Hi, we need a pair of everyday office scissors under our own label. Our stationery customers keep asking for one that lives in a shared drawer, cuts copier paper, thin card, ribbon and thread, and never needs adjusting. Plan on 500,000 pairs a year. They have to leave the factory at €1.20 or less, so watch the number of tools and operations. We're an ordinary housewares maker: moulding, turning, presswork, forging, die casting, heat treatment, grinding, cold heading, plating and painting, plus the usual strip, wire and hardware suppliers.

Shut, they must fit the blister we already buy, 230 x 85 x 10 mm inside, and weigh no more than 95 g. I want at least 75 mm of cutting edge. A normal 50 N squeeze in the middle of the loops should still put 30 N on the work at the very tips, because that's where cheap pairs give up on card. Two or three fingers of a large hand go through a loop, so make the opening at least 40 mm long and 17 mm across at its widest.

Somebody strong will squeeze with 150 N, sometimes towards the back of the loops and sometimes with a fist round the outside. Nothing may break or stay bent. Empty, they should run with less than 5 N at the loops but not flop about. They'll be used with damp hands and put away wet, so no rust, and they should still cut copier paper cleanly after 20,000 cuts.

---

**Where the pivot goes**

The blister, the edge length and the force at the tips all pull on the position of the pivot. I measure everything from there. The middle of a usable loop sits about 74 mm behind it, so 30 N at the tips from a 50 N squeeze allows at most 50 x 74 / 30 = 123 mm from pivot to tip. I stop the edge some 17 mm ahead of the pivot, as any nearer part would cut only with the blades more than 45° open. So 75 mm of edge needs at least 92 mm.

A 130 mm blade would use the whole 230 mm length, but leaves only 100 mm behind the pivot. The middle of the loop would then be near 70 mm, and the tips would get 27 N. I take 105 mm. That gives about 88 mm of edge and 50 x 74 / 105 = 35 N at the tips. The loops end 104 mm behind the pivot, so the shut length is 209 mm.

For the 150 N squeeze I put the fingers 90 mm back. At the heel of the edge, 18 mm from the pivot, the cut can then push back with 150 x 90 / 18 = 750 N. The pivot carries that plus the hand, 900 N.

**Two halves from one set of tools**

A small thumb loop and a large finger loop would be a fair layout, but it needs two handle moulds. At €1.20 I prefer two identical halves, one turned over: one blade die and one handle mould, each making a million pieces a year. Both loops must then take several fingers. The opening is 49 mm long and about 19 mm across the middle.

The blades lie in different planes, so a handle centred on its own blade would leave the loops out of level. I centre each 8 mm handle on the plane where the blades meet. The tang is then off centre, with 2.1 mm of plastic over one face and 4 mm over the other, and the loops line up.

**Steel that keeps an edge and doesn't rust**

Plated carbon steel is cheaper, but the plating wears off the cutting edge, just where it is needed. I choose martensitic stainless 420, hardened to about 52 HRC and passivated.

The strip is 2 mm, with 0.1 mm ground off the inner face. Going to 1.5 mm strip would leave (1.4 / 1.9)³ = 40% of the sideways stiffness, and that stiffness keeps the edges together. Going to 2.5 mm would add about 17 g to a pair that weighs 82 g, which breaks the 95 g limit.

The weakest section in bending is the shank, about 10.5 mm wide and 24 mm behind the pivot. Taking 1.7 mm of thickness there, 150 N at 90 mm gives 150 x 66 / (1.7 x 10.5² / 6) = about 320 MPa. Steel at this hardness yields far above that.

Forging would allow a tapered blade, but a flat one does the job. A progressive die pierces the holes, sinks the pivot seat, bows the blade and cuts it out. Hardening, tumbling and grinding follow. The wedge angle is 60°, so the bevel is 1.1 mm wide. The ground edge lies inside the punched outline, by about half a millimetre at the heel, so the wheel cleans up the punched edge.

**Keeping the edges touching**

Flat blades on a loose pivot fold the paper between them. Each blade therefore has a set that bows it 0.7 mm toward its mate, coined in three small kinks. I estimate that the edges then press with about 3 N where they cross, still to be tested. The flat faces bear on each other to about 25 mm behind the pivot when shut, so 3 N at the tip asks for 3 x 130 / 25 = 16 N of clamping at the pivot.

A screw could be adjusted, but the brief wants no adjusting. It can also back out, and a thread in one blade would make the blades different. A plain rivet costs least, but the blades and its shank together vary by ±0.10 mm, so some pairs would bind and others would rattle.

I use a shoulder rivet with a disc spring. The 4 mm shank is 3.8 mm long: two blade floors of 1.7 mm and 0.4 mm for the spring. A stock DIN 2093 disc, 8 x 4.2 x 0.3, presses with 95 N at that height. Over the tolerances it stands between 0.30 and 0.50 mm high. At 0.30 it is flat, at 130 N, and stays elastic. At 0.50 a disc of nominal height is still squeezed by 0.05 mm, and I estimate 39 N, more than twice what the edges need. But DIN 2093 also lets the free height fall by 0.05 mm, which takes away that last squeeze, and the thickness rise by 0.02 mm, which would bind at 0.30. So the discs must be sorted, or the rivet's ±0.06 mm narrowed, until no pair can bind or fall below the 16 N.

The spring sits outside the pair, since the blades must touch. A stock DIN 9021 M2.5 washer covers it and rests on the rivet's shoulder. The hollow tail rolls over the washer, so the riveting force goes into the shoulder and not the spring.

The rivet is cold headed from annealed 304, which is soft enough to roll. In shear it sees 900 / 12.6 = 72 MPa, against a yield near 120 MPa. The head and the rolled tail both stay within the 8 mm of the handles, so the rivet adds nothing to the pack's thickness.

**Loops that take a fist**

Punching the loops from the blade strip would save a material. But 150 N over 40 mm of finger would press on a 1.9 mm edge with 2 MPa, against 0.5 MPa on an 8 mm bar. So the loops are plastic. Moulding them straight round the tang avoids a million gluing or pressing operations a year. The plastic fills two 3 mm holes in the tang, whose end hooks round the back of the loop.

A fist on the outer bar is the hard case. As a straight beam built in at both ends, its 49 mm span carries 150 x 49 / 8 = 920 N·mm. The rounded section, 5.8 mm deep, has a modulus of about 28 mm³, which gives 33 MPa. ABS yields a little above 40 MPa. Polypropylene would have next to no margin.

A four-cavity mould at an estimated 50 s a shot needs 250,000 shots, or about 3,500 hours a year, which one machine can do.

A small lug on each inner bar stops the closing. Its face is 0.15 mm short of the centre line, so the blades pass slightly and the tips overlap by about 1.4 mm. I add no opening stop: the back of each blade meets the other handle at 138°.

**Assembly**

Both blades are finished first, then the handles are moulded on. The halves go face to face with oil on the bearing faces and in both seats. The rivet enters from the front. The spring goes into the rear seat, hollow side to the blade, then the washer, and the tail is rolled over. Each pair cuts a test sheet before it is wiped, oiled and packed.

**Check against the brief**

- Blister, 230 x 85 x 10 mm: met, at 209 x 76 x 8 mm.
- Mass, 95 g: met, at 82 g.
- Edge, 75 mm: met, at about 88 mm.
- Tip force, 30 N from 50 N: met, at 35 N, or about 33 N after pivot friction.
- Opening, 40 x 17 mm: met, at 49 x 19 mm.
- 150 N squeeze: to be tested. The blade holds in bending and the rivet in shear by the sums above. But the rivet can also tilt in its holes, the outer bar has a modest margin, and the lugs' drafted faces touch first at the parting line. The load on the rolled tail as the rivet tilts, and the pressure on the lugs, have to be worked out before release.
- Running force under 5 N, without flopping: to be tested. I estimate 2 N when oiled, and under 3 N with the spring flat. Both depend on settling the disc's own tolerances.
- Rust, 20,000 cuts, and clean cutting of card, ribbon and thread: to be tested.
- €1.20: not costed. Identical halves, moulded-on handles, a headed rivet and stock spring and washer all serve it, but every part and operation still has to be priced.

I accept some weak spots. With every tolerance at its end, the tip overlap could run from 0.6 to 2.2 mm by my estimate. The set must be gauged and trued after hardening, which is an extra operation. The hooked tang wastes strip. The pivot can't be taken apart for sharpening.

design.py (build123d, millimetres) builds the pieces and their assembly, and ends with product, the parts list, where each made piece names the folder of its shop programs. Its other words: bodies: what moves as one, the first standing still; joins: how the copies of a body hold; joints: a tree, each at 0 in the pose drawn; holds_by: the pair that keeps a setting, or hand, or load; flexible: thin and springy; stops: copies that meet at the end of a range; order: each copy with the way it comes from, and how far; show: about six seconds of the product at work; stands: false if it is held, hung or bolted down; set: formed after fitting; yearly: how many are made in a year; spec: the ratings, loads, sizes and flows of such a product; tolerances: datums, sizes and fits that matter, by piece.

FILE: design.py
"""Office scissors: two like halves, each a stamped blade with a loop moulded on, on a sprung shoulder rivet."""
import math

from build123d import *


# Each half has the pivot at its origin, its centre line along x and the blade's inner face at z = 0.
# Outlines are lists of corners (x, y, radius).

# Blade
STRIP = 2
FACE_STOCK = 0.1           # ground off the inner face
BLADE_T = STRIP - FACE_STOCK
BLADE_L = 105              # pivot to tip
PIVOT_HOLE = 4.1           # punched, with 0.1 of play on the rivet
SEAT_D = PIVOT_HOLE + 2 * STRIP  # floor of the seat for the rivet's head or the spring; a little wider
SEAT_H = 0.2               # its depth
FLOOR_TOL = 0.02           # plus or minus, from the seat's floor to the ground inner face
TANG_IN = 2.3              # bare edge of the tang, from the centre line
SHOULDER = 20              # where the shank enters the handle's cheek
BACK = [(-BLADE_L, -2.7, 2), (-91, -5.7, 130), (-62, -8.1, 420), (-21, -8.3, 800), (13, -6.6, 50), (30, TANG_IN, 28)]
# The buried tang runs through the loop's inner bar and hooks round its end
TANG = [(75.5, TANG_IN, 1.5), (78, 5.5, 2), (96.5, 6, 8), (101.5, 12, 1.5), (99, 14, 1.5), (95.5, 9.5, 5),
        (45.5, 10.8, 5), (48, 27, 1.5), (38, SHOULDER, 2)]
FRONT = [(34.4, SHOULDER, 1), (24, 7.7, 29), (-15, 7.5, 400), (-62, 5.8, 500), (-BLADE_L, 0.75, 1.5)]
BLANK = BACK + TANG + FRONT
KEY_D, KEYS = 3, [(41.5, 17), (40, 10)]  # holes that the plastic fills
WEDGE = 60                 # angle of the cutting edge
EDGE = [(-BLADE_L - 4, -0.1, 0), (-62, 5.4, 900), (-16.5, 6.9, 2), (-12, 11, 0)]  # runs out at the heel
RIDE = [(-4, 8.1, 0), (16, 5.4, 45), (29, -1.5, 0)]  # the blades bear on each other ahead of this line
RELIEF, RUN_OUT = 0.2, 4   # depth of the step behind the ride, and the angle at which it fades into the shank
# The set bows each free blade 0.7 toward its mate, so that the edges press with 3 N wherever they cross.
# The blades spring each other nearly straight as they shut, and are drawn straight
SET = [(-12, 0.08), (-32, 0.2), (-62, 0.4)]
FAR = 120                  # past any edge of the blade

# Handle; its fine grain is left smooth
HANDLE_T = 8
LUG_X, LUG_W, LUG_R = 76.2, 4.6, 0.8
LUG_Y = 0.15               # the stop's face stays short of the centre line, so that the tips always overlap
LOOP = [(LUG_X - LUG_W / 2, LUG_Y, 0), (LUG_X + LUG_W / 2, LUG_Y, 0), (79.6, 3, 1.5), (104.5, 4.2, 12.5), (103.5, 29, 19),
        (80.5, 39.5, 43), (59, 36, 46), (44, 27.5, 130), (32.5, 19, 11), (33.5, 6.4, 5), (56, 6.8, 200), (72.4, 5.3, 3.5)]
OPENING = [(44.5, 13, 6.5), (77, 13, 250), (100.5, 11, 6), (95.5, 27, 14.5), (70.5, 36, 41), (51.5, 25.5, 8.5)]
OUTER_DRAFT, OUTER_R = 3, 2
INNER_DRAFT, INNER_R = 10, 3.5

# Pivot
SPRING_BORE, SPRING_D, SPRING_T = 4.2, 8, 0.3  # disc spring DIN 2093 B 8, which stays elastic when flat (130 N)
SPRING_FREE, SPRING_H = 0.55, 0.4              # its height free, as drawn, and fitted, where it presses with 95 N
WASHER_BORE, WASHER_D, WASHER_T = 2.7, 8, 0.8  # washer DIN 9021 M2.5, which covers the spring
HEAD_D, HEAD_H, HEAD_RIM = 7.6, 1.7, 0.4
SHANK_D, TAIL_D, LEAD_IN = 4, 2.6, 0.1         # to suit the spring's and the washer's bore
SHANK_L = 2 * (BLADE_T - SEAT_H) + SPRING_H    # the shoulder fixes the preload
SHANK_TOL = 0.06                               # plus or minus on that length, whose ends are formed in one die
HOLLOW_D, HOLLOW_FLOOR = 1.8, 0.3              # the tail is a tube from 0.3 past the shoulder, so it rolls over lightly
CLINCH_D, CLINCH_H, CLINCH_R = 3.8, 0.4, 0.3   # the tail as rolled over the washer

# Assembly
MID = HANDLE_T / 2                    # height of the plane in which the blades meet
OPEN, USUAL, WIDEST = 30.5, 70, 138   # angles between the blades: as drawn, in use, and blade's back against handle
SHUT = round(-2 * math.degrees(LUG_Y / (LUG_X + LUG_W / 2 - LUG_R)), 2)  # lug against lug
GRIP = 150                            # a hand's full force in newtons
FINGERS, PALM = (90, 12), (75, 38)    # where it bears on the loop's inner and outer bar


def outline(corners):
    """The face inside corners (x, y, radius)."""
    with BuildSketch(mode=Mode.PRIVATE) as sketch:
        with BuildLine():
            FilletPolyline([(x, y) for x, y, _ in corners], radius=[r for _, _, r in corners], close=True)
        make_face()
    return sketch.face()


def line(corners):
    """The open line through corners (x, y, radius)."""
    with BuildLine(mode=Mode.PRIVATE) as path:
        FilletPolyline([(x, y) for x, y, _ in corners], radius=[r for _, _, r in corners[1:-1]])
    return path.wire()


def upright(face):
    """True for a wall that stands along z."""
    return abs(face.normal_at().Z) < 0.01


def make_blade():
    with BuildPart() as blade:
        # Bevel: all that the wheel leaves standing behind the cutting edge
        with BuildSketch():
            add(outline(EDGE + [(0, FAR, 0), (FAR, FAR, 0), (FAR, -FAR, 0), (-FAR, -FAR, 0)]))
        extrude(amount=STRIP)
        draft(blade.faces().filter_by(upright), Plane.XY, 90 - WEDGE)
        # Stamped outline and holes
        with BuildSketch():
            add(outline(BLANK))
            Circle(PIVOT_HOLE / 2, mode=Mode.SUBTRACT)
            with Locations(KEYS):
                Circle(KEY_D / 2, mode=Mode.SUBTRACT)
        extrude(amount=BLADE_T, mode=Mode.INTERSECT)
        # Seat round the pivot
        with Locations((0, 0, BLADE_T - SEAT_H / 2)):
            Cone(SEAT_D / 2, SEAT_D / 2 + SEAT_H, SEAT_H, mode=Mode.SUBTRACT)
        # Step that ends the ride and fades into the shank
        ride = line(RIDE)
        with BuildSketch(Plane(ride @ 0, x_dir=(ride % 0).rotate(Axis.Z, 90), z_dir=ride % 0)):
            Polygon((0, 0), (RELIEF / math.tan(math.radians(RUN_OUT)), 0), (0, RELIEF), align=None)
        sweep(path=ride, mode=Mode.SUBTRACT)
    return blade.part


def make_handle():
    with BuildPart() as handle:
        # Loop with its stop lug, from the parting line up
        with BuildSketch():
            add(outline(LOOP))
        extrude(amount=HANDLE_T / 2)
        draft(handle.faces().filter_by(upright), Plane.XY, OUTER_DRAFT)
        # Finger opening
        with BuildSketch():
            add(outline(OPENING))
        extrude(amount=HANDLE_T / 2, mode=Mode.SUBTRACT)
        draft(handle.faces().filter_by(upright), Plane.XY, INNER_DRAFT)
        # Rounded inside, outside and round the stop's face
        fillet(handle.faces().sort_by(Axis.Z)[-1].inner_wires()[0].edges(), INNER_R)
        fillet(handle.faces().sort_by(Axis.Z)[-1].outer_wire().edges().sort_by(Axis.Y)[1:], OUTER_R)
        fillet(handle.faces().sort_by(Axis.Y)[0].edges().sort_by(Axis.Z)[1:], LUG_R)
        mirror(about=Plane.XY)
        # The tang lies off centre, which brings the two loops level
        add(make_blade(), mode=Mode.SUBTRACT)
    return handle.part


def make_rivet(tail_l=None):
    """The rivet as set, or as headed with a straight tail of tail_l. The head bears at z = 0."""
    down = (Align.CENTER, Align.CENTER, Align.MAX)
    with BuildPart() as rivet:
        # Domed head
        with BuildSketch(Plane.XZ):
            with BuildLine():
                dome = TangentArc((0, HEAD_H), (HEAD_D / 2, HEAD_RIM), tangent=(1, 0))
                Polyline(dome @ 1, (HEAD_D / 2, 0), (0, 0), dome @ 0)
            make_face()
            fillet(vertices().group_by(Axis.X)[-1].sort_by(Axis.Y)[-1], HEAD_RIM)
        revolve(axis=Axis.Z)
        # Shank, with a lead-in at its shoulder, and tail
        Cylinder(SHANK_D / 2, SHANK_L, align=down)
        chamfer(rivet.edges().sort_by(Axis.Z)[0], LEAD_IN)
        with Locations((0, 0, -SHANK_L)):
            Cylinder(TAIL_D / 2, tail_l or WASHER_T, align=down)
        if tail_l:
            chamfer(rivet.edges().sort_by(Axis.Z)[0], LEAD_IN)
        else:
            # The tail is rolled over the washer, and clamps it to the shoulder
            with Locations((0, 0, -SHANK_L - WASHER_T)):
                Cylinder(CLINCH_D / 2, CLINCH_H, align=down)
        # Hollow of the tail
        with Locations((0, 0, -SHANK_L - HOLLOW_FLOOR)):
            Cylinder(HOLLOW_D / 2, SHANK_L, align=down, mode=Mode.SUBTRACT)
        if not tail_l:
            fillet(rivet.edges().group_by(Axis.Z)[0], CLINCH_R)
    return rivet.part


def make_disc_spring():
    """A shallow cone that stands on its outer rim."""
    with BuildPart() as spring:
        with BuildSketch(Plane.XZ):
            Polygon((SPRING_D / 2, 0), (SPRING_D / 2, SPRING_T), (SPRING_BORE / 2, SPRING_FREE),
                    (SPRING_BORE / 2, SPRING_FREE - SPRING_T), align=None)
        revolve(axis=Axis.Z)
    return spring.part


def make_washer():
    with BuildPart() as washer:
        with BuildSketch():
            Circle(WASHER_D / 2)
            Circle(WASHER_BORE / 2, mode=Mode.SUBTRACT)
        extrude(amount=WASHER_T)
    return washer.part


if __name__ == "__main__":
    blade, handle = make_blade(), make_handle()
    front = Location((0, 0, MID))
    rear = Location((0, 0, MID), (0, 0, -OPEN)) * Rot(180, 0, 0)
    seat = Location((0, 0, BLADE_T - SEAT_H))
    assembly = Compound(children=[
        front * blade,  # Blade-1
        front * handle,  # Handle-1
        rear * blade,  # Blade-2
        rear * handle,  # Handle-2
        front * seat * make_rivet(),  # Rivet-1
        rear * seat * make_disc_spring(),  # Disc spring-1
        rear * seat * Location((0, 0, SPRING_H)) * make_washer(),  # Washer-1
    ])

product = {
    "name": "Office scissors",
    "yearly": 500000,
    "pieces": {
        "Blade": {"folder": "blade", "material": "stainless steel 420", "finish": "stainless steel"},
        "Handle": {"folder": "handle", "material": "ABS", "finish": "#252527 plastic"},
        "Rivet": {"folder": "rivet", "material": "stainless steel 304", "finish": "polished stainless steel", "set": True},
        "Disc spring": {"bought": "disc spring DIN 2093 B 8 x 4.2 x 0.3, free height 0.55", "material": "stainless spring steel 301",
                        "finish": "stainless steel", "flexible": True},
        "Washer": {"bought": "washer DIN 9021 M2.5, 2.7 x 8 x 0.8", "material": "stainless steel 304", "finish": "stainless steel"},
    },
    # The rivet, washer and spring are free to turn in both blades; they are listed with the rear half
    "bodies": {"rear half": ["Blade-2", "Handle-2", "Rivet-1", "Disc spring-1", "Washer-1"], "front half": ["Blade-1", "Handle-1"]},
    "joins": [["Handle-1", "Blade-1", "overmould"], ["Handle-2", "Blade-2", "overmould"], ["Rivet-1", "Washer-1", "stake"]],
    # The spring presses the blades together; their friction, 2 N at the loops when oiled, keeps any opening
    "joints": [{"name": "pivot", "type": "hinge", "on": "rear half", "moves": "front half", "at": [0, 0, MID], "axis": [0, 0, 1],
                "range": [SHUT - OPEN, WIDEST - OPEN], "holds_by": ["Blade-2", "Blade-1"]}],
    "stops": [{"joint": "pivot", "at": SHUT - OPEN, "between": ["Handle-1", "Handle-2"]},
              {"joint": "pivot", "at": WIDEST - OPEN, "between": ["Blade-1", "Handle-2"]},
              {"joint": "pivot", "at": WIDEST - OPEN, "between": ["Handle-1", "Blade-2"]}],
    "order": [
        {"put": ["Blade-2"]},
        {"put": ["Handle-2"], "from": [1, 0, 0], "travel": 80},
        {"group": "front", "steps": [{"put": ["Blade-1"]}, {"put": ["Handle-1"], "from": [1, 0, 0], "travel": 80}]},
        {"put": ["@front"], "from": [0, 0, 1], "travel": 20},  # with a drop of oil on the ride and in both seats
        {"put": ["Rivet-1"], "from": [0, 0, 1], "travel": 15},
        {"put": ["Disc spring-1"], "from": [0, 0, -1], "travel": 10},
        {"put": ["Washer-1"], "from": [0, 0, -1], "travel": 10},  # then an orbital riveter rolls the tail over
    ],
    "show": [{"move": {"pivot": SHUT - OPEN}, "seconds": 1}, {"move": {"pivot": USUAL - OPEN}, "seconds": 1.5},
             {"move": {"pivot": SHUT - OPEN}, "seconds": 1.5}, {"move": {"pivot": 0}, "seconds": 0.7},
             {"move": {"pivot": SHUT - OPEN}, "seconds": 0.6}, {"move": {"pivot": 0}, "seconds": 0.7}],
    # These sizes set the spring's room
    "tolerances": {"Rivet": {"datums": [[(HEAD_D + SHANK_D) / 4, 0, 0]],
                             "features": [{"at": [(SHANK_D + TAIL_D) / 4, 0, -SHANK_L], "place": SHANK_TOL}]},
                   "Blade": {"datums": [[(SEAT_D + PIVOT_HOLE) / 4, 0, BLADE_T - SEAT_H], [PIVOT_HOLE / 2, 0, BLADE_T / 2]],
                             "features": [{"at": [-PIVOT_HOLE, 0, 0], "place": FLOOR_TOL}]}},
    "stands": False,  # they are held in the hand
    "spec": {"size": [210, None, HANDLE_T], "grams": 82,
             "loads": [{"joint": "pivot", "newtons": GRIP},
                       {"on": "Handle-1", "newtons": GRIP, "way": [0, -1, 0], "at": [*FINGERS, MID]},
                       {"on": "Handle-1", "newtons": GRIP, "way": [0, -1, 0], "at": [*PALM, MID]}]},
}
